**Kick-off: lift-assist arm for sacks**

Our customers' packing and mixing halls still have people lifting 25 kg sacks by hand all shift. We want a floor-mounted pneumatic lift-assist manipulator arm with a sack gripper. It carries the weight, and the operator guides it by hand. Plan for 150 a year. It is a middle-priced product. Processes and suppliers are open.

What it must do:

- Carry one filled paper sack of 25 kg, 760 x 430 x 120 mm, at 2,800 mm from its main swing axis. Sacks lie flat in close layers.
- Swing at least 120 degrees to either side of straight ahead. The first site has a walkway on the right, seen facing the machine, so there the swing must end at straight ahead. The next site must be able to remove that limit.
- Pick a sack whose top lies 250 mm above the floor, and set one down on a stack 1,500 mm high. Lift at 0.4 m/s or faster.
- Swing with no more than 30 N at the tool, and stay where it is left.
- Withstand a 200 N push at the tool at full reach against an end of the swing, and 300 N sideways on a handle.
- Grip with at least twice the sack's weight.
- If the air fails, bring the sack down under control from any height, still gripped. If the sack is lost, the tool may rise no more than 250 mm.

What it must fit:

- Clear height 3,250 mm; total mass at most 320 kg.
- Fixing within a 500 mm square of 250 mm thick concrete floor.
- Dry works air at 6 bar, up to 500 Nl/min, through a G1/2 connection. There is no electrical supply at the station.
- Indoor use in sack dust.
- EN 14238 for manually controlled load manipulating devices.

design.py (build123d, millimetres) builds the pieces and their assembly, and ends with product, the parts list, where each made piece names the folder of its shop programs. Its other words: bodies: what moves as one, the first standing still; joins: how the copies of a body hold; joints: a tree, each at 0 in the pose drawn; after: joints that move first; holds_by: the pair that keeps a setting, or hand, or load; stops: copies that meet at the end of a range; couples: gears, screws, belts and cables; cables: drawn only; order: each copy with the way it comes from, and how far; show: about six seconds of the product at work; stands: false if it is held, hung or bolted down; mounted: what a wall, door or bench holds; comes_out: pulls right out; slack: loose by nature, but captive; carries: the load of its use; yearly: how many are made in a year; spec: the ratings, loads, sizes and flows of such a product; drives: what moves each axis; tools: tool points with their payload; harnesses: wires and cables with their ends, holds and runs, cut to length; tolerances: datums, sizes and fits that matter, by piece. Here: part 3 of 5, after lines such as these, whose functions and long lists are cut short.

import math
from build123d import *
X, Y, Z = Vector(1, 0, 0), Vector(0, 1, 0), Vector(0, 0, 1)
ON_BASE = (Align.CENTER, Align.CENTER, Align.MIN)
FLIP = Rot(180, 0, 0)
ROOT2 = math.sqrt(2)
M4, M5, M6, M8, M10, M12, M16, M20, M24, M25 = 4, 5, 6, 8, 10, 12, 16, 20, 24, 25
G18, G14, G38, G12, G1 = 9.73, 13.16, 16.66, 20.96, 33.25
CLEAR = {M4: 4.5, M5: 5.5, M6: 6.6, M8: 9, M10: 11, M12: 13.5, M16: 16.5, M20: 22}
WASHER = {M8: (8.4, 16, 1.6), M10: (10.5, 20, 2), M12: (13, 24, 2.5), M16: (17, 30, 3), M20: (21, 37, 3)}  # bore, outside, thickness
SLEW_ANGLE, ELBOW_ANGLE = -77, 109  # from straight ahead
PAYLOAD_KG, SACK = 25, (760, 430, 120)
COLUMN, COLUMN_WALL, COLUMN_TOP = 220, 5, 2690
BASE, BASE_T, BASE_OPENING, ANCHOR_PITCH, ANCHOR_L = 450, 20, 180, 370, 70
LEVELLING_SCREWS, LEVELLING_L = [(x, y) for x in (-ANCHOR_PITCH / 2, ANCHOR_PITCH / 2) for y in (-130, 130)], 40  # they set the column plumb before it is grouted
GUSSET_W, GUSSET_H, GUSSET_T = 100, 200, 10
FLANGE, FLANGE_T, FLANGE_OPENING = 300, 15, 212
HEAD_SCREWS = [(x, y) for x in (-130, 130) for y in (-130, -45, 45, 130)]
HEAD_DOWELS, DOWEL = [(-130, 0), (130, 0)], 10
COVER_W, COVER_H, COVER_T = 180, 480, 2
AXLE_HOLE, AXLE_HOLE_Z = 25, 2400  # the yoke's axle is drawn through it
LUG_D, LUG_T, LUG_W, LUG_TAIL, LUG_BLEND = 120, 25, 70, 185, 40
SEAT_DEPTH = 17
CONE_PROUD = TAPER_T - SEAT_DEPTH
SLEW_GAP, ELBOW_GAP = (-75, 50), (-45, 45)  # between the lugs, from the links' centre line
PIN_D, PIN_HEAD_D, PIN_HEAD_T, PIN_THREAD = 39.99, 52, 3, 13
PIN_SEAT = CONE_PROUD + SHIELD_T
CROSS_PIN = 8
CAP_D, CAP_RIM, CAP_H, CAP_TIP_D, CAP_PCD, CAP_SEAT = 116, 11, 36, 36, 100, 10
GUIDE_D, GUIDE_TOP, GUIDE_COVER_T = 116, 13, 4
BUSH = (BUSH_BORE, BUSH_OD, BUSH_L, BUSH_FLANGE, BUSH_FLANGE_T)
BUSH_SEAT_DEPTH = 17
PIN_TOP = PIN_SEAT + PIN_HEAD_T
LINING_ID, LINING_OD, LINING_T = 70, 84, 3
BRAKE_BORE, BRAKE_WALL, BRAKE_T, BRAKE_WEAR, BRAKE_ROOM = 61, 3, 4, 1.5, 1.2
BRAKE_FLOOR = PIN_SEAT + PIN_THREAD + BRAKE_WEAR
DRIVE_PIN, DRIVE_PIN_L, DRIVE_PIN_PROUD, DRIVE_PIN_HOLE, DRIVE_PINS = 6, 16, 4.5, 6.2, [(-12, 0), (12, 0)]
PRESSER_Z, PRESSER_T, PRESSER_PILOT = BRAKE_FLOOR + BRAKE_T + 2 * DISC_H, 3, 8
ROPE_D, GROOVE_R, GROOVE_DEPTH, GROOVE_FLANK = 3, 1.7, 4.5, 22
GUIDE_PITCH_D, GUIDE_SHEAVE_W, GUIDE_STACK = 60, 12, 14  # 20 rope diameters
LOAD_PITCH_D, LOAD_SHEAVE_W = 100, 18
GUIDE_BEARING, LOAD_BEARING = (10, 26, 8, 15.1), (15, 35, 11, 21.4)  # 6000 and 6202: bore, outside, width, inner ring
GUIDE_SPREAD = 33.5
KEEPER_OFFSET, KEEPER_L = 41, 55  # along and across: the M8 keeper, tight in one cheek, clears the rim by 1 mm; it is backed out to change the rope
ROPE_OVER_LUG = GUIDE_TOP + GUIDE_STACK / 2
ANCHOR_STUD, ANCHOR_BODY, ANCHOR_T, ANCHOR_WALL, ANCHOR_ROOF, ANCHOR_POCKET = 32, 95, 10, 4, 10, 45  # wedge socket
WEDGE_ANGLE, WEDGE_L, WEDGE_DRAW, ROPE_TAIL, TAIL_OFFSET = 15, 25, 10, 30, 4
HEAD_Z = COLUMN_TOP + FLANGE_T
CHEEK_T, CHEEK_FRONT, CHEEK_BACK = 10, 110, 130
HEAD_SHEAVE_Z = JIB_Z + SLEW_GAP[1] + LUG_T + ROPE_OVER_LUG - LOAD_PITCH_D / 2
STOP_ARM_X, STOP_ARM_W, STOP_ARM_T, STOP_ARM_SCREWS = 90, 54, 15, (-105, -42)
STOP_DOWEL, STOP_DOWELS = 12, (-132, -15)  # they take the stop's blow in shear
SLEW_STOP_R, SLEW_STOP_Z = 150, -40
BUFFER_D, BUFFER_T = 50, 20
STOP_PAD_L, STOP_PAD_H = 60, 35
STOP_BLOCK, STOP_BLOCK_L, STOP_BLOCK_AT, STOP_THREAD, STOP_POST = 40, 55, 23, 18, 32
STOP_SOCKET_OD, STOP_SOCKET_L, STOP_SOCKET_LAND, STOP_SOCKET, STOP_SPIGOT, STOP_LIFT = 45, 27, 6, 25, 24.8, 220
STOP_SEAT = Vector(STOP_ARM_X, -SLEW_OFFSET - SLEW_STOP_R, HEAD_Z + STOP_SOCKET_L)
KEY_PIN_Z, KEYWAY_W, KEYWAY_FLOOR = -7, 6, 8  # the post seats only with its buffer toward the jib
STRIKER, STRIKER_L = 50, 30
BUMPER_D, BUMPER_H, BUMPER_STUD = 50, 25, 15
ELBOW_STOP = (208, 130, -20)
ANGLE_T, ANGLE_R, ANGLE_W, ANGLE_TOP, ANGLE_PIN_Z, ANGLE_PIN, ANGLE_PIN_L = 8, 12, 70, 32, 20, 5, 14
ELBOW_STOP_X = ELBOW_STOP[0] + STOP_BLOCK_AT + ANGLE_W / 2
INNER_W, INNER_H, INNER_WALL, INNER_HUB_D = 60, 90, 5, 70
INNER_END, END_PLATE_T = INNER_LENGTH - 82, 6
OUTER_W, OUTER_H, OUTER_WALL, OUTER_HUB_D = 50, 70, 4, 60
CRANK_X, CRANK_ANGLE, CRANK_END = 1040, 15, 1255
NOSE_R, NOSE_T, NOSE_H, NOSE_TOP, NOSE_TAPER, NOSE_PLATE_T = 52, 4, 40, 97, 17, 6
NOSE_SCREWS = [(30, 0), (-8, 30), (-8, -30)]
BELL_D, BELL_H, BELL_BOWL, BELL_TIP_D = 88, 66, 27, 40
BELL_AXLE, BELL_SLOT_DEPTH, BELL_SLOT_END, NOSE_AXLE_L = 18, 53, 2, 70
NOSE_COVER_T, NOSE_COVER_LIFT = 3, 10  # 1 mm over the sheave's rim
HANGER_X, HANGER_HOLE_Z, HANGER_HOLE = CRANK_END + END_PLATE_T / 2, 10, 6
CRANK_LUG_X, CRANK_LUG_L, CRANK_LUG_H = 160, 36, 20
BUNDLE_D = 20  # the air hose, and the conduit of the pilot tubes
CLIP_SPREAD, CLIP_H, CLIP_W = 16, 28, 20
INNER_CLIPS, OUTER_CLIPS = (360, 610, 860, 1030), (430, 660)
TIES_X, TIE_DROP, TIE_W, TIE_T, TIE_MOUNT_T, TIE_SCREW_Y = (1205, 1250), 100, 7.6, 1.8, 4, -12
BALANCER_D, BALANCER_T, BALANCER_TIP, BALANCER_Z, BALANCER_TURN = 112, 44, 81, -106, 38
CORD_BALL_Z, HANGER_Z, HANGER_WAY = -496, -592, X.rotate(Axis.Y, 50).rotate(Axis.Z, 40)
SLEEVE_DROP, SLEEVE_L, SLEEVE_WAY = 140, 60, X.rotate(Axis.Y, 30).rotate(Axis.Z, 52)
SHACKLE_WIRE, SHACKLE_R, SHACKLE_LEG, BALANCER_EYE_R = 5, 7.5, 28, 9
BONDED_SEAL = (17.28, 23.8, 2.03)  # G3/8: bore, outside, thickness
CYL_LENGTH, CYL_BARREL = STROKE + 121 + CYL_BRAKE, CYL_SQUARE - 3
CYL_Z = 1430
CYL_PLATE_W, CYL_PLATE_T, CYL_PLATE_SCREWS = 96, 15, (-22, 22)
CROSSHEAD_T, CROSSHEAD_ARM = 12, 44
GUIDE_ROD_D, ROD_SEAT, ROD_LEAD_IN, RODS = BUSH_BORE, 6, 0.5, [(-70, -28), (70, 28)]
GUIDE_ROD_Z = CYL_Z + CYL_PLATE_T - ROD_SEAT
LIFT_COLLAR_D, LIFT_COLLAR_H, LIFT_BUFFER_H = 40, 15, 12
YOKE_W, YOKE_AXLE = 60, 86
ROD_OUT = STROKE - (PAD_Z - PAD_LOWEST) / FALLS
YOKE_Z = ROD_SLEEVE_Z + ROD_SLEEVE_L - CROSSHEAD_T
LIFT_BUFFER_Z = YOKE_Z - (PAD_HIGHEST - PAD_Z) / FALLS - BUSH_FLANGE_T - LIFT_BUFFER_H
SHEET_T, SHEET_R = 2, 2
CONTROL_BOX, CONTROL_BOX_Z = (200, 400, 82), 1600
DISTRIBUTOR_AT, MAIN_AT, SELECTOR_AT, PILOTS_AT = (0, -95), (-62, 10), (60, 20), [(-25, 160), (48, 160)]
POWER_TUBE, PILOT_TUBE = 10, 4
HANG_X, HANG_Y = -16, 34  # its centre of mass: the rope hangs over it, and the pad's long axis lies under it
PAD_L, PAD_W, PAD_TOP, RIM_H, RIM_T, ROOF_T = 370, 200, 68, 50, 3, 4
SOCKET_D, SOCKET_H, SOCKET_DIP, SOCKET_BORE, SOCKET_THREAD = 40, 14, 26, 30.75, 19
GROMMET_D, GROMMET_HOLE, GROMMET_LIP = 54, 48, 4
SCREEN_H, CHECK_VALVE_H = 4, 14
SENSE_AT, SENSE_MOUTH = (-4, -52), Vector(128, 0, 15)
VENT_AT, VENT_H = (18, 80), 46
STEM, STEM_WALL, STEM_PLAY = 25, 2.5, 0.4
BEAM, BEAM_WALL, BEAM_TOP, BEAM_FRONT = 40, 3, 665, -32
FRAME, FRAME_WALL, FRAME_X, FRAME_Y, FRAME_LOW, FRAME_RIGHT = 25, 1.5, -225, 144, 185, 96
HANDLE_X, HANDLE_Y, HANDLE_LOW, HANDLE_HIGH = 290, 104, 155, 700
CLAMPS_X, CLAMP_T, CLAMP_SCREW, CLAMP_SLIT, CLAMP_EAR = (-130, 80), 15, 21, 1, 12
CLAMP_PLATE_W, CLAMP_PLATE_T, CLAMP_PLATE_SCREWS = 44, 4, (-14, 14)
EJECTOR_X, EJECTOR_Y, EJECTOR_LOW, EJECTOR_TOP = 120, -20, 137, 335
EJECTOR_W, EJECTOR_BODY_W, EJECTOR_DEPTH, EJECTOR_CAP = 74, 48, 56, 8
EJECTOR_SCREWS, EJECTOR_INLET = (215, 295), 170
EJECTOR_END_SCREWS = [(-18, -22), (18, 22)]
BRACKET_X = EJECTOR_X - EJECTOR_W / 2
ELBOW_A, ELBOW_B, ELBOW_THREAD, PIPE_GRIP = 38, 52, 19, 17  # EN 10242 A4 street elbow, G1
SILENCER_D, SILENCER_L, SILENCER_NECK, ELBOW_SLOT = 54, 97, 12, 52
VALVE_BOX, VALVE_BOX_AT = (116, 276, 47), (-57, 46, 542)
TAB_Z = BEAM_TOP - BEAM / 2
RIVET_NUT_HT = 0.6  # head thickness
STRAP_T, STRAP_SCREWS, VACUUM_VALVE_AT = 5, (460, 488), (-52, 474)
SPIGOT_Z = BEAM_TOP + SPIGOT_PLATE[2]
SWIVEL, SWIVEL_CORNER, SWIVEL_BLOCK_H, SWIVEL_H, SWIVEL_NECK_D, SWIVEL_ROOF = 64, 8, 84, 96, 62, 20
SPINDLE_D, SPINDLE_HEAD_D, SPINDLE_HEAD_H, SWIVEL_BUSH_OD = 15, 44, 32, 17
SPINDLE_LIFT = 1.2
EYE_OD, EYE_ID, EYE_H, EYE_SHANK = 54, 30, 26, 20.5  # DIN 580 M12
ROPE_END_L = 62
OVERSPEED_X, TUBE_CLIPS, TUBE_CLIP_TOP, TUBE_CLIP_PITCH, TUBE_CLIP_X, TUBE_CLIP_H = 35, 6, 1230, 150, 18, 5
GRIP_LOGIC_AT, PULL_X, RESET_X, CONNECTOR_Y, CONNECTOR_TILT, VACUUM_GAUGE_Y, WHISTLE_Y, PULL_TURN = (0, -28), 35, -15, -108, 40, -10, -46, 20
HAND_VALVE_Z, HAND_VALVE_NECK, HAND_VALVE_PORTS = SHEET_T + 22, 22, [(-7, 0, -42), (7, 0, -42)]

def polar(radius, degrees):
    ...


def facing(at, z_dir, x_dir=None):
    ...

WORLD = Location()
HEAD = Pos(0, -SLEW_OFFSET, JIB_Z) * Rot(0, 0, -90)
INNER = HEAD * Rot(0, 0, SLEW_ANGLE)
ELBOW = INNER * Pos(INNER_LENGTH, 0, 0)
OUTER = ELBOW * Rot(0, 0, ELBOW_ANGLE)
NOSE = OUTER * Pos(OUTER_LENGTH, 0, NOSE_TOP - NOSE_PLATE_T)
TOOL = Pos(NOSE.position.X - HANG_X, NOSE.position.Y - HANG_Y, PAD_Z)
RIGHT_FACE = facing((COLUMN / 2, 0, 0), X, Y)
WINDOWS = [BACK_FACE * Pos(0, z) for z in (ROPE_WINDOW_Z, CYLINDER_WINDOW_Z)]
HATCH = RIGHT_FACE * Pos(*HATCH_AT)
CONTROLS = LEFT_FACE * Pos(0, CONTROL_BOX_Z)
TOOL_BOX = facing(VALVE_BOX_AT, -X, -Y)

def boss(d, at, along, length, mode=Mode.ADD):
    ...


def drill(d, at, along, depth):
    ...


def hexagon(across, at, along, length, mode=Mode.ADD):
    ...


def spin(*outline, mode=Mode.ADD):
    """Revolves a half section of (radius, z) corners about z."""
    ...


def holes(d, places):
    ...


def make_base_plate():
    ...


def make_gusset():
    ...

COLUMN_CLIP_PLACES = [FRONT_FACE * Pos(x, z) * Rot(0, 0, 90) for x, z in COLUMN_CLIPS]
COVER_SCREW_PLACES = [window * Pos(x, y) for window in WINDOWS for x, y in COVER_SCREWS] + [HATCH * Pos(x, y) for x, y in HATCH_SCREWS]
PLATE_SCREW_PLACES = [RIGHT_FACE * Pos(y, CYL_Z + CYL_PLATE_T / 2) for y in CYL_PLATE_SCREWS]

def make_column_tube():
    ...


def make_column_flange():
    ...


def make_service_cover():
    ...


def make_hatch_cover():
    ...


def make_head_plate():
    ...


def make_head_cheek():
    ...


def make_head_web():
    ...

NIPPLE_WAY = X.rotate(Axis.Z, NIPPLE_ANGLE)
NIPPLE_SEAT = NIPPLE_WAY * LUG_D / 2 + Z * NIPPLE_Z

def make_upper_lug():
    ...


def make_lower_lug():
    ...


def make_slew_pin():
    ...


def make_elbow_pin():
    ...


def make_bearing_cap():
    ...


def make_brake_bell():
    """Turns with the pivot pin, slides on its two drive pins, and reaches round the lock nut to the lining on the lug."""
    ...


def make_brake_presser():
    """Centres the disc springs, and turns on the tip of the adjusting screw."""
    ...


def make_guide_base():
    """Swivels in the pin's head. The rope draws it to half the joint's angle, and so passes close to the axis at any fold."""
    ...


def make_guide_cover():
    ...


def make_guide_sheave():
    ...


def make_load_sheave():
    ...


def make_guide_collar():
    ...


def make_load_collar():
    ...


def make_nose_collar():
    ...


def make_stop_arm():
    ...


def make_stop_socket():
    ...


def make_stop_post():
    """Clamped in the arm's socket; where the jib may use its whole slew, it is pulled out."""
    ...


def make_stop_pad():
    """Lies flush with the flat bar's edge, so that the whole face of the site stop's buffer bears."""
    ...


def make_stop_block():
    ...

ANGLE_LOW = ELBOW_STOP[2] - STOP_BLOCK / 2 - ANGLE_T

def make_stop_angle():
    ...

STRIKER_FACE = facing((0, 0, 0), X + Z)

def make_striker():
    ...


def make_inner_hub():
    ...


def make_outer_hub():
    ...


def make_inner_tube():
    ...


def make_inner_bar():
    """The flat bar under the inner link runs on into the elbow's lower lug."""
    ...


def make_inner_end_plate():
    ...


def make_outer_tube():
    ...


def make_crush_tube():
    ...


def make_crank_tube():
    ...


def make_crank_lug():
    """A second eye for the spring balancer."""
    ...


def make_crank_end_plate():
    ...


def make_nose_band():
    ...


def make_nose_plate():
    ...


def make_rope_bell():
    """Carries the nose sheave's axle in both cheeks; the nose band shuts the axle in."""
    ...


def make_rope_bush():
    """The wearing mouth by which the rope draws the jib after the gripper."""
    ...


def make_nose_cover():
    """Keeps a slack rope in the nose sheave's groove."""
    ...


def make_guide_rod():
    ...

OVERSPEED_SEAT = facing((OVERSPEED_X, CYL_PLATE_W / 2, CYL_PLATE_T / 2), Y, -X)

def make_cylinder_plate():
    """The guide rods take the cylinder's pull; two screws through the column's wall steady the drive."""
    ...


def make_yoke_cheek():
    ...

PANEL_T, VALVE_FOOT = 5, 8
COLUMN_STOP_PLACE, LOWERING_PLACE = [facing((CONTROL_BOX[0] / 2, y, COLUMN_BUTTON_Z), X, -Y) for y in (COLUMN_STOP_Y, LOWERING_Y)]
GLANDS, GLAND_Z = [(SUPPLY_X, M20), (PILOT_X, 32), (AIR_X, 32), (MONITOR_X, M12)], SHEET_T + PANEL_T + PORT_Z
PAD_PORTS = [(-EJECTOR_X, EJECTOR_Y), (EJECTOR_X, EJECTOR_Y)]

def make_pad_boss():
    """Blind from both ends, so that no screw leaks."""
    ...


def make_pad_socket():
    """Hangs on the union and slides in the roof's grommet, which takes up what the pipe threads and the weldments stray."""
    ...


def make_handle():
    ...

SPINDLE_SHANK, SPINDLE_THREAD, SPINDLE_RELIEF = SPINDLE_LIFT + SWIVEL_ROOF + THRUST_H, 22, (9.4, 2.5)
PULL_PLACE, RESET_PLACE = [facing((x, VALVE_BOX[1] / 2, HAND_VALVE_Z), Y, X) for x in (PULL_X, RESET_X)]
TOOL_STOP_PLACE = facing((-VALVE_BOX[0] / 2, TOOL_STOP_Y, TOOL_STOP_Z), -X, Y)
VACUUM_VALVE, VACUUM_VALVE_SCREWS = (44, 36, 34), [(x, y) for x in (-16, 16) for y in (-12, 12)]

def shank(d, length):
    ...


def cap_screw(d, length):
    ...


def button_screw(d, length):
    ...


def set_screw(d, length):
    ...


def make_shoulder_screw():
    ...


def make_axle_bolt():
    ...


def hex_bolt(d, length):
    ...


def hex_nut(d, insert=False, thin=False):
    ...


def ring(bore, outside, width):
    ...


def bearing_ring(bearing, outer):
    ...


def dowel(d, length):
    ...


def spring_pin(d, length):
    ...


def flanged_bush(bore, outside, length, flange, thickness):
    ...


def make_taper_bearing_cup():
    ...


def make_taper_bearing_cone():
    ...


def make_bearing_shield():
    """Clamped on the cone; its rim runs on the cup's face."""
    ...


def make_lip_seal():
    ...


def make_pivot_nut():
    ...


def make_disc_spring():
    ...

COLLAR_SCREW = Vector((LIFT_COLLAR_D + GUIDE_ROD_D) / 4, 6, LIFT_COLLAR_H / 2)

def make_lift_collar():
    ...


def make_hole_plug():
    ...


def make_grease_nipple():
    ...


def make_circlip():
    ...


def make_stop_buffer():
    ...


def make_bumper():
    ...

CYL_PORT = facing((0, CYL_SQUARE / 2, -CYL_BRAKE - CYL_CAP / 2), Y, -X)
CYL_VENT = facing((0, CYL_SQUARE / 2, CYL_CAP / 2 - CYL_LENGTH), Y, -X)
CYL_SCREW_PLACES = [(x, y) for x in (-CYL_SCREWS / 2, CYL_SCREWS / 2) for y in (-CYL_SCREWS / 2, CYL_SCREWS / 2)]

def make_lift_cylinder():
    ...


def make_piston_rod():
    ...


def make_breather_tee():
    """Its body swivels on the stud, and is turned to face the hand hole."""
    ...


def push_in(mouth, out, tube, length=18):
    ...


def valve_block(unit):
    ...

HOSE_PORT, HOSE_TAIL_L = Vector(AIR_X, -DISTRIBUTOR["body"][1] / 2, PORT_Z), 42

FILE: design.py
def make_hand_valve():
    with BuildPart() as valve:
        with Locations((0, 0, -SHEET_T - 15)):
            Box(30, 30, 30)
        boss(HAND_VALVE_NECK, (0, 0, -SHEET_T), Z, 24)
        drill(M8, (0, 0, 8), Z, 16)
        for mouth in HAND_VALVE_PORTS:
            push_in(mouth, -Z, PILOT_TUBE)
    return valve.part


def make_grip_pull():
    """Triangular pull: down to grip, up to release."""
    with BuildPart() as pull:
        with BuildSketch(Plane.YZ) as outline:
            Polygon((0, 48), (54, 138), (-54, 138), align=None)
            fillet(outline.vertices(), 7)
            Polygon((0, 73), (31, 125), (-31, 125), align=None, mode=Mode.SUBTRACT)
        extrude(amount=5, both=True)
        boss(M8, (0, 0, 10), Z, 52)
        boss(20, (0, 0, 30), Z, 22)
    return pull.part


def mushroom_knob():
    with BuildPart() as button:
        spin((0, 10), (M8 / 2, 10), (M8 / 2, 28), (11, 28), (11, 38), (18, 40), (18, 47), (10, 52), (0, 53))
    return button.part


def make_lowering_button():
    """Small and low, so that a palm on the stop button beside it misses it."""
    with BuildPart() as button:
        spin((0, 10), (M8 / 2, 10), (M8 / 2, 28), (9, 28), (9, 32), (8, 33), (0, 33))
    return button.part


CONNECTOR_BEND, CONNECTOR_NECK, CONNECTOR_GRIP, CONDUIT_BORE = 20, 4, 24, 14.5
CONNECTOR_SEAT = Vector(CONNECTOR_BEND, 0, CONNECTOR_NECK + CONNECTOR_BEND)


def make_pilot_connector():
    """Locks into the conduit's ribs, so that no pull or twist reaches the tubes inside."""
    with BuildPart() as connector:
        with BuildSketch(Plane.XY.offset(CONNECTOR_NECK)):
            Circle(12.5)
            Circle(BUNDLE_D / 2, mode=Mode.SUBTRACT)
        revolve(axis=Axis((CONNECTOR_BEND, 0, CONNECTOR_NECK), Y), revolution_arc=90)
        boss(M25, (0, 0, 0), -Z, 9)
        boss(31, (0, 0, 0), Z, CONNECTOR_NECK)
        boss(30, CONNECTOR_SEAT, X, CONNECTOR_GRIP)
        drill(BUNDLE_D, (0, 0, CONNECTOR_NECK), -Z, CONNECTOR_NECK + 9)
        drill(BUNDLE_D, CONNECTOR_SEAT, X, CONNECTOR_GRIP)
    return connector.part


VALVE_INLET, VALVE_PILOT = Vector(0, VACUUM_VALVE[1] / 2, 18), Vector(28, 24, 22)
VALVE_OUTLETS = [Pos(x, 0, VACUUM_VALVE[2]) * Rot(0, 0, angle) for x, angle in ((-10.5, 225), (10.5, 310))]


def make_vacuum_valve():
    with BuildPart() as valve:
        valve_block(dict(body=VACUUM_VALVE, screws=VACUUM_VALVE_SCREWS, ports={}))
        boss(10, (VALVE_PILOT.X + 6, 0, VALVE_PILOT.Z), -X, 14)
        push_in(VALVE_PILOT, Y, PILOT_TUBE, VALVE_PILOT.Y)
        drill(G38, VALVE_INLET, -Y, 10)
        for outlet in VALVE_OUTLETS:
            drill(G14, outlet.position, -Z, 9)
    return valve.part


def make_vent_valve():
    with BuildPart() as valve:
        shank(G14, 6.5)
        hexagon(21, (0, 0, 0), Z, 8)
        boss(20, (0, 0, 0), Z, VENT_H - 11)
        push_in(Z * VENT_H, Z, PILOT_TUBE)
        drill(8, (0, 10, 18), -Y, 5)
    return valve.part


FITTING_MOUTH = Vector(27, 0, 16)


def make_ejector_fitting():
    with BuildPart() as elbow:
        shank(G14, 6.5)
        hexagon(17, (0, 0, 0), Z, 5)
        boss(16, (0, 0, 0), Z, 25)
        push_in(FITTING_MOUTH, X, POWER_TUBE, FITTING_MOUTH.X)
    return elbow.part


def make_sense_filter():
    axis = Z * SENSE_MOUTH.Z
    with BuildPart() as unit:
        shank(G18, 5)
        hexagon(13, (0, 0, 0), Z, 8)
        boss(16, axis - X * 8, X, 88)
        boss(20, axis + X * 80, X, 36)
        push_in(SENSE_MOUTH, X, PILOT_TUBE)
    return unit.part


EJECTOR_H = EJECTOR_TOP - EJECTOR_LOW
EJECTOR_SIDE = (EJECTOR_W - EJECTOR_BODY_W) / 2
EJECTOR_ENDS = [Pos(0, 0, EJECTOR_LOW + EJECTOR_CAP) * FLIP, Pos(0, 0, EJECTOR_TOP - EJECTOR_CAP)]
EJECTOR_END_PLACES = [end * Pos(x, y) for end in EJECTOR_ENDS for x, y in EJECTOR_END_SCREWS]


def make_ejector_body():
    with BuildPart() as body:
        with BuildSketch(Plane.XY.offset(EJECTOR_LOW + EJECTOR_CAP)):
            RectangleRounded(EJECTOR_BODY_W, EJECTOR_DEPTH, 3)
            Circle(G1 / 2 + 1, mode=Mode.SUBTRACT)
        extrude(amount=EJECTOR_H - 2 * EJECTOR_CAP)
        for z in EJECTOR_SCREWS:
            boss(10, (-EJECTOR_BODY_W / 2, 0, z), X, EJECTOR_BODY_W)
            drill(CLEAR[M5], (-EJECTOR_W / 2, 0, z), X, EJECTOR_W)
        drill(8, (0, 0, EJECTOR_INLET), X, EJECTOR_W)
        with Locations(*EJECTOR_END_PLACES):
            Hole(M4 / 2, 10)
    return body.part


def make_ejector_side():
    with BuildPart() as side:
        with Locations((EJECTOR_BODY_W / 2, 0, EJECTOR_LOW + EJECTOR_CAP)):
            Box(EJECTOR_SIDE, EJECTOR_DEPTH - 6, EJECTOR_H - 2 * EJECTOR_CAP, align=(Align.MIN, Align.CENTER, Align.MIN))
        fillet(side.edges().filter_by(Axis.Z).group_by(Axis.X)[-1], 5)
        for d, z in [(G14, EJECTOR_INLET), *[(CLEAR[M5], z) for z in EJECTOR_SCREWS]]:
            drill(d, (0, 0, z), X, EJECTOR_W)
    return side.part


def ejector_end(plugged):
    with BuildPart() as end:
        with BuildSketch():
            RectangleRounded(EJECTOR_W - 2, EJECTOR_DEPTH, 6)
            Circle(G1 / 2, mode=Mode.SUBTRACT)
        extrude(amount=EJECTOR_CAP)
        with Locations((0, 0, EJECTOR_CAP)), Locations(*EJECTOR_END_SCREWS):
            CounterBoreHole(CLEAR[M4] / 2, 4, M4)
        if plugged:  # the spare gauge port
            boss(EJECTOR_CAP - 0.5, (EJECTOR_W / 2 - 1, 0, EJECTOR_CAP / 2), X, 3)
            hexagon(7, (EJECTOR_W / 2 + 2, 0, EJECTOR_CAP / 2), X, 6)
    return end.part


UNION_L = EJECTOR_LOW - PAD_TOP - SOCKET_H


def make_union():
    with BuildPart() as union:
        boss(G1, (0, 0, -PIPE_GRIP), Z, UNION_L + 2 * PIPE_GRIP)
        hexagon(38, (0, 0, 0), Z, 12)
        hexagon(54, (0, 0, 14), Z, 22)
        hexagon(38, (0, 0, UNION_L), -Z, 14)
        Hole(12.5)
    return union.part


def make_dust_screen():
    r = SOCKET_BORE / 2
    with BuildPart() as screen:
        spin((0, 0), (r, 0), (r, SCREEN_H), (r - 1, SCREEN_H), (r - 1, 0.6), (0, 0.6))
        with GridLocations(5, 5, 4, 4):
            Box(4.4, 4.4, 2, mode=Mode.SUBTRACT)  # mesh
    return screen.part


def make_vacuum_check_valve():
    """Open, as it stands while the ejector draws."""
    r = SOCKET_BORE / 2
    with BuildPart() as valve:
        spin((9, 0), (r, 0), (r, CHECK_VALVE_H), (r - 1.5, CHECK_VALVE_H), (r - 1.5, 2), (9, 2))
        with Locations((0, 0, CHECK_VALVE_H - 1)):
            Box(2 * r - 2, 3, 2)
        spin((0, 7), (10, 7), (10, 8.5), (1.5, 8.5), (1.5, CHECK_VALVE_H - 1), (0, CHECK_VALVE_H - 1))
    return valve.part


def make_pad_grommet():
    r, hole, lip = SOCKET_D / 2, GROMMET_HOLE / 2, GROMMET_D / 2
    with BuildPart() as grommet:
        spin((r, -ROOF_T - GROMMET_LIP), (hole, -ROOF_T - GROMMET_LIP), (lip - 1, -ROOF_T), (hole, -ROOF_T), (hole, 0), (lip, 0), (lip, GROMMET_LIP - 2), (hole, GROMMET_LIP),
             (r, GROMMET_LIP), (r - 0.8, -ROOF_T / 2))
    return grommet.part


def make_pipe_elbow():
    bend = 24
    with BuildPart() as elbow:
        with BuildSketch(Plane.XY.offset(-bend)):
            Circle(20)
            Circle(12.5, mode=Mode.SUBTRACT)
        revolve(axis=Axis((bend, 0, -bend), Y), revolution_arc=90)
        boss(G1, (0, 0, -bend), -Z, ELBOW_B - bend)
        boss(46, (bend, 0, 0), X, ELBOW_A - bend)
        drill(25, (0, 0, -bend), -Z, ELBOW_B)
        drill(G1, (ELBOW_A, 0, 0), -X, ELBOW_THREAD)
    return elbow.part


def make_silencer():
    r = SILENCER_D / 2
    with BuildPart() as silencer:
        spin((0, -SILENCER_L), (r - 2, -SILENCER_L), (r, 2 - SILENCER_L), (r, 10 - SILENCER_L), (r - 1.5, 12 - SILENCER_L), (r - 1.5, -12), (r, -10), (r, 0), (G1 / 2, 0),
             (G1 / 2, SILENCER_NECK), (12.5, SILENCER_NECK), (12.5, -4), (r - 5, -8), (r - 5, 4 - SILENCER_L), (0, 4 - SILENCER_L))
    return silencer.part


def make_twin_clip():
    with BuildPart() as clip:
        with BuildSketch(Plane.YZ):
            with Locations((0, CLIP_H / 2)):
                RectangleRounded(2 * CLIP_SPREAD + CLIP_H, CLIP_H, 10)
            holes(BUNDLE_D, [(-CLIP_SPREAD, CLIP_H / 2), (CLIP_SPREAD, CLIP_H / 2)])
        extrude(amount=CLIP_W / 2, both=True)
        Hole(CLEAR[M4] / 2)
    return clip.part


def make_tube_clip():
    with BuildPart() as clip:
        Box(16, 16, 1.5, align=ON_BASE)
        Box(8, PILOT_TUBE + 3, TUBE_CLIP_H + PILOT_TUBE / 2 + 1.5, align=ON_BASE)
        drill(PILOT_TUBE, (-8, 0, TUBE_CLIP_H), X, 16)
    return clip.part


def make_hose_tie():
    """Keeps the pilot conduit's loop up under the elbow."""
    with BuildPart() as tie:
        with Locations((0, TIE_SCREW_Y / 2 - 2, 0)):
            Box(12, 10 - TIE_SCREW_Y, TIE_MOUNT_T, align=(Align.CENTER, Align.CENTER, Align.MAX))
        Box(TIE_W, TIE_T, TIE_DROP, align=(Align.CENTER, Align.CENTER, Align.MAX))
        boss(BUNDLE_D + 2 * TIE_T, (-TIE_W / 2, 0, -TIE_DROP), X, TIE_W)
        drill(BUNDLE_D, (-TIE_W / 2, 0, -TIE_DROP), X, TIE_W)
        drill(CLEAR[M4], (0, TIE_SCREW_Y, 0), -Z, TIE_MOUNT_T)
    return tie.part


def wedge_flank(rise):
    """The socket's slanted flank, so far above its mouth."""
    return TAIL_OFFSET + ROPE_D / 2 + rise * math.tan(math.radians(WEDGE_ANGLE)), rise - ANCHOR_BODY


def make_rope_anchor():
    """A wedge socket, put on at the rope window once the rope's bare end is reeved from the nose; it is then pushed up through the head plate, and both nuts lie outside."""
    straight, mouth, top = -ROPE_D / 2, wedge_flank(0), wedge_flank(ANCHOR_POCKET)
    back, front = straight - ANCHOR_WALL, top[0] + ANCHOR_WALL
    with BuildPart() as anchor:
        with BuildSketch(Plane.XZ):
            Polygon((back, 0), (back, mouth[1]), (mouth[0] + ANCHOR_WALL, mouth[1]), (front, top[1]), (front, -ANCHOR_WALL), (top[0], 0), align=None)
            Polygon((straight, top[1]), top, (top[0], -ANCHOR_ROOF), (straight, -ANCHOR_ROOF), align=None, mode=Mode.SUBTRACT)  # the wedge goes in here
        extrude(amount=ANCHOR_T / 2, both=True)
        with BuildSketch(Plane.XZ):
            Polygon((straight, mouth[1]), mouth, top, (straight, top[1]), align=None)
        extrude(amount=ROPE_D / 2 + 0.5, both=True, mode=Mode.SUBTRACT)
        boss(2 * M8, (0, 0, 0), -Z, ANCHOR_WALL)
        boss(M8, (0, 0, 0), Z, ANCHOR_STUD)
    return anchor.part


def make_rope_wedge():  # the wedge, the rope's bight round it and the clip on the tail are one piece
    straight, tip, top, end = -ROPE_D / 2, wedge_flank(WEDGE_DRAW), wedge_flank(WEDGE_DRAW + WEDGE_L), -ANCHOR_BODY - ROPE_TAIL
    with BuildPart() as wedge:
        with BuildSketch(Plane.XZ):
            with BuildLine():
                flanks = Polyline((straight, top[1]), (straight, tip[1]), tip, top)
                TangentArc(flanks @ 0, flanks @ 1, tangent=(0, 1))
            make_face()
        extrude(amount=ROPE_D / 2 + 0.2, both=True)
        for x in (0, TAIL_OFFSET):
            boss(ROPE_D - 0.1, (x, 0, end), Z, ROPE_TAIL + WEDGE_DRAW)
        with BuildSketch(Plane((TAIL_OFFSET / 2, 0, end + 8))):
            SlotOverall(16, ANCHOR_T)
        extrude(amount=12)
    return wedge.part


def make_rope_eye():
    """Thimble and swaged sleeve; the origin is where the thimble bears."""
    with BuildPart() as eye:
        with Locations(facing((0, 0, 9), X)):
            Torus(11.5, 2.5)
        boss(10, (0, 0, 20), Z, ROPE_END_L - 20)
    return eye.part


SHACKLE_Z = HANGER_HOLE_Z - (HANGER_HOLE - SHACKLE_WIRE) / 2
SHACKLE_HALF = SHACKLE_R + SHACKLE_WIRE / 2
BALANCER_EYE_Z = SHACKLE_Z - SHACKLE_LEG - SHACKLE_R + SHACKLE_WIRE
BALANCER_DROP = BALANCER_EYE_Z - BALANCER_Z


def make_shackle_bow():
    with BuildPart() as bow:
        with BuildLine(Plane.XZ):
            bend = CenterArc((0, -SHACKLE_LEG), SHACKLE_R, 180, 180)
            Line((-SHACKLE_R, -3), bend @ 0)
            Line(bend @ 1, (SHACKLE_R, -3))
        with BuildSketch(Plane((-SHACKLE_R, 0, -3))):
            Circle(SHACKLE_WIRE / 2 - 0.02)
        sweep()
        for side in (X, -X):
            boss(2 * SHACKLE_WIRE, side * SHACKLE_HALF, -side, SHACKLE_WIRE)
        drill(M5, X * SHACKLE_HALF, -X, 2 * SHACKLE_HALF)
    return bow.part


def make_shackle_pin():
    with BuildPart() as pin:
        shank(M5, 2 * SHACKLE_HALF)
        boss(9, (0, 0, 0), Z, 2)
        boss(8, (0, -1.25, 5), Y, 2.5)
    return pin.part


def make_balancer_case():
    r, tip = BALANCER_D / 2, 20
    lean = math.degrees(math.asin((r - tip) / (BALANCER_TIP - tip)))
    high, low = polar(r, -lean), Vector(polar(tip, -lean)) + Vector(0, tip - BALANCER_TIP)
    with BuildPart() as case:
        with BuildSketch(Plane.XZ):
            with BuildLine():
                ThreePointArc(high, (0, r), (-high[0], high[1]))
                Line((-high[0], high[1]), (-low.X, low.Y))
                ThreePointArc((-low.X, low.Y), (0, -BALANCER_TIP), low)
                Line(low, high)
            make_face()
        extrude(amount=BALANCER_T / 2, both=True)
        fillet(case.faces().filter_by(Axis.Y).edges(), 10)
        drill(84, (0, -BALANCER_T / 2, 0), Y, BALANCER_T - 3)
        drill(7, (0, -BALANCER_T / 2, -58), Y, 4)
        boss(5, (0, 4 - BALANCER_T / 2, -58), -Y, 2.5)  # the screw that shuts the case
        boss(9, (0, 0, r - 3), Z, BALANCER_DROP - r - 2 * BALANCER_EYE_R + 4)
        with Locations(Pos(0, 0, BALANCER_DROP - BALANCER_EYE_R) * Rot(0, 0, -BALANCER_TURN) * Rot(0, 90, 0)):
            Torus(BALANCER_EYE_R, SHACKLE_WIRE / 2)
    return case.part


def make_balancer_drum():
    with BuildPart() as drum:
        spin((0, 3 - BALANCER_T / 2), (41.9, 3 - BALANCER_T / 2), (41.9, BALANCER_T / 2), (18, BALANCER_T / 2 + 2), (17, BALANCER_T / 2 + 7), (6, BALANCER_T / 2 + 7),
             (6, BALANCER_T / 2 + 3), (0, BALANCER_T / 2 + 3))
    return drum.part


def make_hose_hanger():
    """Stop ball, cord clamp and the ring that grips the air bundle."""
    ball = CORD_BALL_Z - HANGER_Z
    with BuildPart() as hanger:
        boss(BUNDLE_D + 5, HANGER_WAY * -18, HANGER_WAY, 36)
        boss(5, (0, 0, 0), Z, ball)
        boss(17, (0, 0, ball - 58), Z, 30)
        boss(5, (0, 0, 0), -Z, 30)
        with Locations((0, 0, ball)):
            Sphere(12)
        drill(BUNDLE_D, HANGER_WAY * -18, HANGER_WAY, 36)
    return hanger.part


def make_hanger_sleeve():
    """Hangs under the ring on a thin strap, and carries the pilot bundle."""
    start = -Z * SLEEVE_DROP - SLEEVE_WAY * 10
    with BuildPart() as sleeve:
        boss(BUNDLE_D + 4, start, SLEEVE_WAY, SLEEVE_L)
        boss(2, -Z * 30, -Z, SLEEVE_DROP - 30)
        drill(BUNDLE_D, start, SLEEVE_WAY, SLEEVE_L)
    return sleeve.part


def make_sack():
    with BuildPart() as sack:
        Box(*SACK, align=(Align.CENTER, Align.CENTER, Align.MAX))
        fillet(sack.edges(), 0.48 * SACK[2])
    return sack.part


# ---------------------------------------------------------------- places

FORKS, PINS, GAPS = (HEAD, ELBOW), (INNER, OUTER), (SLEW_GAP, ELBOW_GAP)
UPPER_FACES = [fork * Pos(0, 0, gap[1] + LUG_T) for fork, gap in zip(FORKS, GAPS)]
LOWER_FACES = [fork * Pos(0, 0, gap[0] - LUG_T) * FLIP for fork, gap in zip(FORKS, GAPS)]
LUG_FACES = [face for pair in zip(UPPER_FACES, LOWER_FACES) for face in pair]
PIN_PLACES = [pin * Pos(0, 0, gap[1] + LUG_T) for pin, gap in zip(PINS, GAPS)]
BRAKES = [pin * Pos(0, 0, gap[0] - LUG_T) * FLIP for pin, gap in zip(PINS, GAPS)]
GUIDES = [place * Rot(0, 0, -angle / 2) for place, angle in zip(PIN_PLACES, (SLEW_ANGLE, ELBOW_ANGLE))]
NOSE_SHEAVE = NOSE * facing((-GUIDE_PITCH_D / 2, 0, -BELL_AXLE), Y)
GUIDE_SHEAVES = [guide * Pos(0, y, ROPE_OVER_LUG) * FLIP for guide in GUIDES for y in (-GUIDE_SPREAD, GUIDE_SPREAD)] + [NOSE_SHEAVE]
YOKE_SHEAVE_Z = YOKE_Z + CROSSHEAD_T + YOKE_AXLE
LOAD_SHEAVES = [facing((0, 0, HEAD_SHEAVE_Z), X, Y), facing((0, 0, YOKE_SHEAVE_Z), X, -Y)]
CHEEKS_X, CHEEK_FACE = (-LUG_W / 2 - CHEEK_T, LUG_W / 2), LUG_W / 2 + CHEEK_T
KEEPERS = [place * Pos(KEEPER_OFFSET, KEEPER_OFFSET, CHEEK_FACE) for place in (*LOAD_SHEAVES, Rot(0, 0, 180) * LOAD_SHEAVES[1])]
STOPS = [HEAD * facing((SLEW_STOP_R, LUG_W / 2, SLEW_STOP_Z), Y, X), OUTER * facing(ELBOW_STOP, X, Y)]
HEAD_STRIKER_Y, ELBOW_STRIKER_Y = CHEEK_FACE + STRIKER / 2, INNER_W / 2 + STRIKER / 2
HEAD_STRIKER_X = -HEAD_STRIKER_Y - (INNER_W / 2 + BUMPER_H) * ROOT2
STRIKERS = [  # each has a face square to its buffer when the joint is folded right in
    HEAD * facing((HEAD_STRIKER_X, -HEAD_STRIKER_Y, 0), -Y, X),
    ELBOW * facing((-ELBOW_STRIKER_Y - (OUTER_W / 2 + BUMPER_H) * ROOT2, -ELBOW_STRIKER_Y, 0), -Y, X),
    HEAD * facing((HEAD_STRIKER_X, HEAD_STRIKER_Y, 0), Y, X),
    ELBOW * facing((ELBOW_STRIKER_Y - ELBOW_STOP[0] * ROOT2, ELBOW_STRIKER_Y, ELBOW_STOP[2] + 10), Y, -X),
]
INNER_CLIP_PLACES = [INNER * Pos(x, 0, ELBOW_GAP[0] - LUG_T) * FLIP for x in INNER_CLIPS]
OUTER_CLIP_PLACES = [OUTER * Pos(x, 0, -OUTER_H / 2) * FLIP for x in OUTER_CLIPS]
TIE_PLACES = [INNER * Pos(x, 0, ELBOW_GAP[0] - LUG_T) for x in TIES_X]
CLIP_PLACES = COLUMN_CLIP_PLACES[::-1] + INNER_CLIP_PLACES + OUTER_CLIP_PLACES
SHACKLE = OUTER * Pos(HANGER_X, 0, SHACKLE_Z)
BALANCER = OUTER * Pos(HANGER_X, 0, BALANCER_Z) * Rot(0, 0, BALANCER_TURN)
HOSE_HANGER = OUTER * Pos(HANGER_X, 0, HANGER_Z)
PANEL = CONTROLS * Pos(0, 0, SHEET_T + PANEL_T)
GLAND_PLACES = [CONTROLS * facing((x, -CONTROL_BOX[1] / 2, GLAND_Z), -Y, X) for x, thread in GLANDS]
BEHIND_SHEET = Pos(0, 0, -SHEET_T) * FLIP

LOAD_PORT, BREATHER_TEE, OVERSPEED = [Pos(0, 0, CYL_Z) * seat for seat in (CYL_PORT, CYL_VENT, OVERSPEED_SEAT)]
BLOCKING = LOAD_PORT * Pos(0, 0, BONDED_SEAL[2])
TUBE_CLIP_PLACES = [facing((TUBE_CLIP_X, CYL_BARREL / 2, TUBE_CLIP_TOP - n * TUBE_CLIP_PITCH), Y, -Z) for n in range(TUBE_CLIPS)]
ROPE_ANCHOR = Pos(0, -LOAD_PITCH_D / 2, COLUMN_TOP)
CRANK = OUTER * Pos(CRANK_X, 0, 0) * Rot(0, -CRANK_ANGLE, 0)
BOX = TOOL * TOOL_BOX
HAND_VALVES = [BOX * PULL_PLACE, BOX * TOOL_STOP_PLACE, CONTROLS * COLUMN_STOP_PLACE]  # these stay where they are put
BUTTON_VALVES = [BOX * RESET_PLACE, CONTROLS * LOWERING_PLACE]  # these spring back
LOGIC = BOX * Pos(*GRIP_LOGIC_AT, SHEET_T)
STRAP = TOOL * facing((0, -STEM / 2 - RIVET_NUT_HT, 0), -Y, X)
VALVE = STRAP * Pos(*VACUUM_VALVE_AT, STRAP_T)
TAB = TOOL * facing((VALVE_BOX_AT[0], 0, TAB_Z), -Y, X)
EJECTORS = [TOOL * Pos(x, y) * Rot(0, 0, 180 * (x < 0)) for x, y in PAD_PORTS]
EJECTOR_INLETS = [ejector * facing((EJECTOR_W / 2, 0, EJECTOR_INLET), X, Z) for ejector in EJECTORS]
ELBOW_FITTINGS = [*EJECTOR_INLETS, *[VALVE * outlet for outlet in VALVE_OUTLETS]]
HOSE_TAILS = [PANEL * Pos(*DISTRIBUTOR_AT) * facing(HOSE_PORT, -Y), VALVE * facing(VALVE_INLET, Y)]
SENSE_FILTER, VENT_VALVE = TOOL * Pos(*SENSE_AT, PAD_TOP), TOOL * Pos(*VENT_AT, PAD_TOP)
HANDLE_FEET = [TOOL * facing((side * BRACKET_X, HANDLE_Y, HANDLE_LOW), X * side) for side in (-1, 1)]
CLAMPS = [TOOL * facing((x - CLAMP_T / 2, HANDLE_Y, HANDLE_HIGH), X, Y) for x in CLAMPS_X]
CLAMP_PLATE = TOOL * Pos(CLAMPS_X[0], FRAME_Y, BEAM_TOP - FRAME - RIVET_NUT_HT) * FLIP
RIVET_NUTS = [*[STRAP * Pos(0, z) for z in STRAP_SCREWS], *[CLAMP_PLATE * Pos(x, 0) for x in CLAMP_PLATE_SCREWS]]
SPIGOT = TOOL * Pos(HANG_X, HANG_Y, SPIGOT_Z)
SPINDLE = SPIGOT * Pos(0, 0, SWIVEL_H + SPINDLE_LIFT)
SPINDLE_SHOULDER = SPINDLE * Pos(0, 0, -SPINDLE_SHANK)
ROPE_EYE = SPINDLE * Pos(0, 0, SPINDLE_HEAD_H + EYE_H + EYE_ID / 2)
ANCHORS = GridLocations(ANCHOR_PITCH, ANCHOR_PITCH, 2, 2).locations

if __name__ == "__main__":
    gusset, cover, cheek, web, upper_lug, striker = make_gusset(), make_service_cover(), make_head_cheek(), make_head_web(), make_upper_lug(), make_striker()
    lower_lug, cap, guide_base, guide_cover, stop_block = make_lower_lug(), make_bearing_cap(), make_guide_base(), make_guide_cover(), make_stop_block()
    guide_sheave, load_sheave, guide_collar, load_collar = make_guide_sheave(), make_load_sheave(), make_guide_collar(), make_load_collar()
    guide_rod, yoke_cheek, pad_boss, pad_socket, handle = make_guide_rod(), make_yoke_cheek(), make_pad_boss(), make_pad_socket(), make_handle()
    cup, cone, lip_seal, twin_clip, pipe_elbow = make_taper_bearing_cup(), make_taper_bearing_cone(), make_lip_seal(), make_twin_clip(), make_pipe_elbow()
    m12x30, m12_washer, m6x20, m5x10, m4x12 = hex_bolt(M12, 30), ring(*WASHER[M12]), cap_screw(M6, 20), button_screw(M5, 10), cap_screw(M4, 12)
    m6x25, m4x35, m8x20, disc_spring = button_screw(M6, 25), button_screw(M4, 35), button_screw(M8, 20), make_disc_spring()
    head_seats = [Pos(x, y, HEAD_Z) for x, y in HEAD_SCREWS] + [Pos(STOP_ARM_X, y, HEAD_Z + STOP_ARM_T) for y in STOP_ARM_SCREWS]
    assembly = Compound(children=[
        WORLD * make_base_plate(),  # Base plate-1
        WORLD * make_column_tube(),  # Column tube-1
        *[Rot(0, 0, a) * facing((COLUMN / 2, GUSSET_T / 2, BASE_T), -Y, X) * gusset for a in (0, 90, 180, 270)],  # Gusset
        Pos(0, 0, COLUMN_TOP - FLANGE_T) * make_column_flange(),  # Column flange-1
        *[place * dowel(M20, ANCHOR_L) for place in ANCHORS],  # Floor anchor
        *[place * Pos(0, 0, BASE_T) * ring(*WASHER[M20]) for place in ANCHORS],  # Anchor washer
        *[place * Pos(0, 0, BASE_T + WASHER[M20][2]) * hex_nut(M20) for place in ANCHORS],  # Anchor nut
        *[Pos(x, y, LEVELLING_L) * hex_bolt(M16, LEVELLING_L) for x, y in LEVELLING_SCREWS],  # Levelling screw
        *[window * cover for window in WINDOWS],  # Service cover
        HATCH * make_hatch_cover(),  # Hatch cover-1
        *[place * Pos(0, 0, COVER_T) * m5x10 for place in COVER_SCREW_PLACES],  # Cover screw
        RIGHT_FACE * Pos(0, AXLE_HOLE_Z) * make_hole_plug(),  # Hole plug-1
        *[Pos(x, y, COLUMN_TOP - 14) * dowel(DOWEL, 24) for x, y in HEAD_DOWELS],  # Head dowel
        Pos(0, 0, COLUMN_TOP) * make_head_plate(),  # Head plate-1
        *[facing((x, 0, HEAD_Z), X, Y) * cheek for x in CHEEKS_X],  # Head cheek
        *[HEAD * facing((-back, 0, sum(SLEW_GAP) / 2), X, Y) * web for back in (CHEEK_FRONT + CHEEK_T + 8, LUG_TAIL - 8)],  # Head web
        *[face * Pos(0, 0, -LUG_T) * lower_lug for face in LOWER_FACES],  # Lower lug
        *[face * Pos(0, 0, -LUG_T) * upper_lug for face in UPPER_FACES],  # Upper lug
        *[seat * m12_washer for seat in head_seats],  # Head washer
        *[seat * Pos(0, 0, WASHER[M12][2]) * m12x30 for seat in head_seats],  # Head bolt
        *[face * Pos(0, 0, -SEAT_DEPTH) * cup for face in LUG_FACES],  # Taper bearing cup
        *[face * Pos(0, 0, -SEAT_DEPTH) * cone for face in LUG_FACES],  # Taper bearing cone
        *[face * Pos(0, 0, -LUG_T) * lip_seal for face in LUG_FACES],  # Lip seal
        *[face * Pos(0, 0, CONE_PROUD) * make_bearing_shield() for face in LUG_FACES],  # Bearing shield
        PIN_PLACES[0] * Pos(0, 0, PIN_SEAT) * make_slew_pin(),  # Slew pin-1
        PIN_PLACES[1] * Pos(0, 0, PIN_SEAT) * make_elbow_pin(),  # Elbow pin-1
        *[pin * facing((0, -30, 0), Y) * spring_pin(CROSS_PIN, 60) for pin in PINS],  # Cross pin
        *[face * Pos(0, 0, PIN_SEAT) * make_pivot_nut() for face in LOWER_FACES],  # Pivot lock nut
        *[face * cap for face in LOWER_FACES],  # Bearing cap
        *[face * Pos(*polar(CAP_PCD / 2, a), CAP_SEAT) * m6x20 for face in LOWER_FACES for a in (0, 120, 240)],  # Cap screw
        *[face * Pos(0, 0, -LUG_T) * facing(NIPPLE_SEAT, NIPPLE_WAY) * make_grease_nipple() for face in UPPER_FACES],  # Grease nipple
        *[face * ring(LINING_ID, LINING_OD, LINING_T) for face in LOWER_FACES],  # Brake lining
        *[place * Pos(x, y, PIN_SEAT + PIN_THREAD + DRIVE_PIN_PROUD) * FLIP * spring_pin(DRIVE_PIN, DRIVE_PIN_L) for place in BRAKES for x, y in DRIVE_PINS],  # Brake drive pin
        *[place * make_brake_bell() for place in BRAKES],  # Brake bell
        *[place * seat * disc_spring for place in BRAKES for seat in (Pos(0, 0, BRAKE_FLOOR + BRAKE_T), Pos(0, 0, PRESSER_Z) * FLIP)],  # Disc spring
        *[place * Pos(0, 0, PRESSER_Z) * make_brake_presser() for place in BRAKES],  # Brake presser
        *[face * Pos(0, 0, PRESSER_Z + PRESSER_T + 16) * set_screw(M8, 16) for face in LOWER_FACES],  # Brake screw
        *[face * Pos(0, 0, CAP_H) * hex_nut(M8, thin=True) for face in LOWER_FACES],  # Brake lock nut
        *[guide * guide_base for guide in GUIDES],  # Guide base
        *[place * Pos(0, 0, PIN_TOP) * flanged_bush(*BUSH) for place in PIN_PLACES],  # Pin bush
        *[place * Pos(0, 0, PIN_TOP - BUSH_SEAT_DEPTH) * make_shoulder_screw() for place in PIN_PLACES],  # Shoulder screw
        *[guide * Pos(0, 0, GUIDE_TOP + GUIDE_STACK) * guide_cover for guide in GUIDES],  # Guide cover
        *[place * FLIP * Pos(0, 0, GUIDE_STACK / 2 + GUIDE_COVER_T) * m6x25 for place in GUIDE_SHEAVES[:4]],  # Guide axle screw
        *[place * guide_sheave for place in GUIDE_SHEAVES],  # Guide sheave
        *[place * Pos(0, 0, -GUIDE_BEARING[2] / 2) * bearing_ring(GUIDE_BEARING, True) for place in GUIDE_SHEAVES],  # Guide bearing outer ring
        *[place * Pos(0, 0, -GUIDE_BEARING[2] / 2) * bearing_ring(GUIDE_BEARING, False) for place in GUIDE_SHEAVES],  # Guide bearing inner ring
        *[place * side * Pos(0, 0, GUIDE_BEARING[2] / 2) * guide_collar for place in GUIDE_SHEAVES[:4] for side in (WORLD, FLIP)],  # Guide collar
        *[place * load_sheave for place in LOAD_SHEAVES],  # Load sheave
        *[place * Pos(0, 0, -LOAD_BEARING[2] / 2) * bearing_ring(LOAD_BEARING, True) for place in LOAD_SHEAVES],  # Load bearing outer ring
        *[place * Pos(0, 0, -LOAD_BEARING[2] / 2) * bearing_ring(LOAD_BEARING, False) for place in LOAD_SHEAVES],  # Load bearing inner ring
        *[place * Pos(0, 0, LOAD_BEARING[2] / 2) * make_circlip() for place in LOAD_SHEAVES],  # Circlip
        *[place * side * Pos(0, 0, LOAD_BEARING[2] / 2) * load_collar for place in LOAD_SHEAVES for side in (WORLD, FLIP)],  # Load collar
        *[place * Pos(0, 0, -CHEEK_FACE) * make_axle_bolt() for place in LOAD_SHEAVES],  # Axle bolt
        *[place * FLIP * Pos(0, 0, CHEEK_FACE) * hex_nut(M10, True) for place in LOAD_SHEAVES],  # Axle nut
        *[place * hex_bolt(M8, KEEPER_L) for place in KEEPERS],  # Rope keeper bolt
        Pos(STOP_ARM_X, 0, HEAD_Z) * make_stop_arm(),  # Stop arm-1
        *[Pos(STOP_ARM_X, y, HEAD_Z - 14) * dowel(STOP_DOWEL, 28) for y in STOP_DOWELS],  # Stop dowel
        Pos(STOP_SEAT - Z * STOP_SOCKET_L) * make_stop_socket(),  # Stop socket-1
        Pos(STOP_SEAT) * make_stop_post(),  # Stop post-1
        facing(STOP_SEAT + Vector(STOP_SOCKET_OD / 2, 0, KEY_PIN_Z), -X) * spring_pin(ANGLE_PIN, ANGLE_PIN_L),  # Key pin-1
        facing(STOP_SEAT - Vector(0, STOP_SPIGOT / 2 + 16, STOP_SOCKET_L / 2), -Y) * cap_screw(M8, 16),  # Post screw-1
        *[stop * Pos(0, 0, STOP_BLOCK_AT) * stop_block for stop in STOPS],  # Stop block
        *[stop * Pos(0, 0, STOP_BLOCK_AT + STOP_BLOCK_L) * hex_nut(M12) for stop in STOPS],  # Stop lock nut
        *[stop * Pos(0, 0, BUFFER_T + 80) * hex_bolt(M12, 90) for stop in STOPS],  # Stop bolt
        *[stop * make_stop_buffer() for stop in STOPS],  # Stop buffer
        *[place * striker for place in STRIKERS],  # Striker
        *[place * STRIKER_FACE * make_bumper() for place in STRIKERS[:3]],  # Rubber bumper
        INNER * make_inner_hub(),  # Inner hub-1
        INNER * make_inner_tube(),  # Inner tube-1
        INNER * Pos(0, 0, ELBOW_GAP[0] - LUG_T) * make_inner_bar(),  # Inner bar-1
        INNER * facing((INNER_END, 0, 0), X, Y) * make_inner_end_plate(),  # Inner end plate-1
        INNER * facing((SLEW_STOP_R, INNER_W / 2, (STOP_PAD_H - INNER_H) / 2), Y, X) * make_stop_pad(),  # Stop pad-1
        OUTER * make_outer_hub(),  # Outer hub-1
        OUTER * make_outer_tube(),  # Outer tube-1
        CRANK * make_crank_tube(),  # Crank tube-1
        CRANK * facing((CRANK_LUG_X, END_PLATE_T / 2, -OUTER_H / 2), -Y, X) * make_crank_lug(),  # Crank lug-1
        OUTER * facing((CRANK_END, 0, 0), X, Y) * make_crank_end_plate(),  # Crank end plate-1
        NOSE * Pos(0, 0, NOSE_PLATE_T - NOSE_H) * make_nose_band(),  # Nose band-1
        NOSE * make_nose_plate(),  # Nose plate-1
        NOSE * make_rope_bell(),  # Rope bell-1
        NOSE * Pos(0, 0, -BELL_H) * make_rope_bush(),  # Rope bush-1
        NOSE * Pos(*NOSE_SCREWS[0], NOSE_PLATE_T) * cap_screw(M6, 16),  # Nose screw-1
        *[NOSE * Pos(x, y, NOSE_PLATE_T) * ring(6.4, 12, NOSE_COVER_LIFT) for x, y in NOSE_SCREWS[1:]],  # Nose spacer
        NOSE * Pos(0, 0, NOSE_PLATE_T + NOSE_COVER_LIFT) * make_nose_cover(),  # Nose cover-1
        *[NOSE * Pos(x, y, NOSE_PLATE_T + NOSE_COVER_LIFT + NOSE_COVER_T) * cap_screw(M6, 30) for x, y in NOSE_SCREWS[1:]],  # Nose cover screw
        NOSE_SHEAVE * Pos(0, 0, -NOSE_AXLE_L / 2) * dowel(GUIDE_BEARING[0], NOSE_AXLE_L),  # Nose axle-1
        *[NOSE_SHEAVE * side * Pos(0, 0, GUIDE_BEARING[2] / 2) * make_nose_collar() for side in (WORLD, FLIP)],  # Nose collar
        OUTER * Pos(ELBOW_STOP_X, OUTER_W / 2, ANGLE_LOW) * make_stop_angle(),  # Stop angle-1
        OUTER * facing((ELBOW_STOP_X, -OUTER_W / 2, 0), Y) * make_crush_tube(),  # Crush tube-1
        OUTER * facing((ELBOW_STOP_X, -OUTER_W / 2, 0), -Y) * ring(*WASHER[M10]),  # Angle washer-1
        OUTER * facing((ELBOW_STOP_X, -OUTER_W / 2 - WASHER[M10][2], 0), -Y) * hex_bolt(M10, 75),  # Angle bolt-1
        OUTER * facing((ELBOW_STOP_X, OUTER_W / 2 + ANGLE_T, 0), Y) * hex_nut(M10, True),  # Angle nut-1
        OUTER * facing((ELBOW_STOP_X, OUTER_W / 2 + ANGLE_T, ANGLE_PIN_Z), -Y) * spring_pin(ANGLE_PIN, 14),  # Angle pin-1
        *[place * twin_clip for place in CLIP_PLACES],  # Hose clip
        *[place * Pos(0, 0, CLIP_H) * m4x35 for place in CLIP_PLACES],  # Clip screw
        *[place * make_hose_tie() for place in TIE_PLACES],  # Hose tie
        *[place * Pos(0, TIE_SCREW_Y, -TIE_MOUNT_T) * FLIP * m4x12 for place in TIE_PLACES],  # Tie screw
        SHACKLE * make_shackle_bow(),  # Shackle bow-1
        SHACKLE * facing(X * SHACKLE_HALF, X) * make_shackle_pin(),  # Shackle pin-1
        BALANCER * make_balancer_case(),  # Balancer case-1
        BALANCER * Rot(90, 0, 0) * make_balancer_drum(),  # Balancer drum-1
        HOSE_HANGER * make_hose_hanger(),  # Hose hanger-1
        HOSE_HANGER * make_hanger_sleeve(),  # Hanger sleeve-1
        *[Pos(x, y, GUIDE_ROD_Z) * guide_rod for x, y in RODS],  # Guide rod
        *[place * cap_screw(M10, 30) for x, y in RODS for place in (Pos(x, y, HEAD_Z), Pos(x, y, CYL_Z) * FLIP)],  # Rod screw
        *[Pos(x, y, LIFT_BUFFER_Z - LIFT_COLLAR_H) * make_lift_collar() for x, y in RODS],  # Lift stop collar
        *[Pos(x, y, LIFT_BUFFER_Z - LIFT_COLLAR_H) * facing(COLLAR_SCREW, Y) * cap_screw(M6, 16) for x, y in RODS],  # Collar screw
        *[Pos(x, y, LIFT_BUFFER_Z) * ring(GUIDE_ROD_D - 0.5, LIFT_COLLAR_D, LIFT_BUFFER_H) for x, y in RODS],  # Lift buffer
        Pos(0, 0, CYL_Z) * make_cylinder_plate(),  # Cylinder plate-1
        *[place * ring(*WASHER[M8]) for place in PLATE_SCREW_PLACES],  # Steady washer
        *[place * Pos(0, 0, WASHER[M8][2]) * m8x20 for place in PLATE_SCREW_PLACES],  # Steady screw
        Pos(0, 0, CYL_Z) * make_lift_cylinder(),  # Lift cylinder-1
        Pos(0, 0, CYL_Z + ROD_OUT) * make_piston_rod(),  # Piston rod-1
        *[Pos(x, y, CYL_Z + CYL_PLATE_T) * cap_screw(M8, 30) for x, y in CYL_SCREW_PLACES],  # Cylinder screw
        BREATHER_TEE * make_breather_tee(),  # Breather tee-1
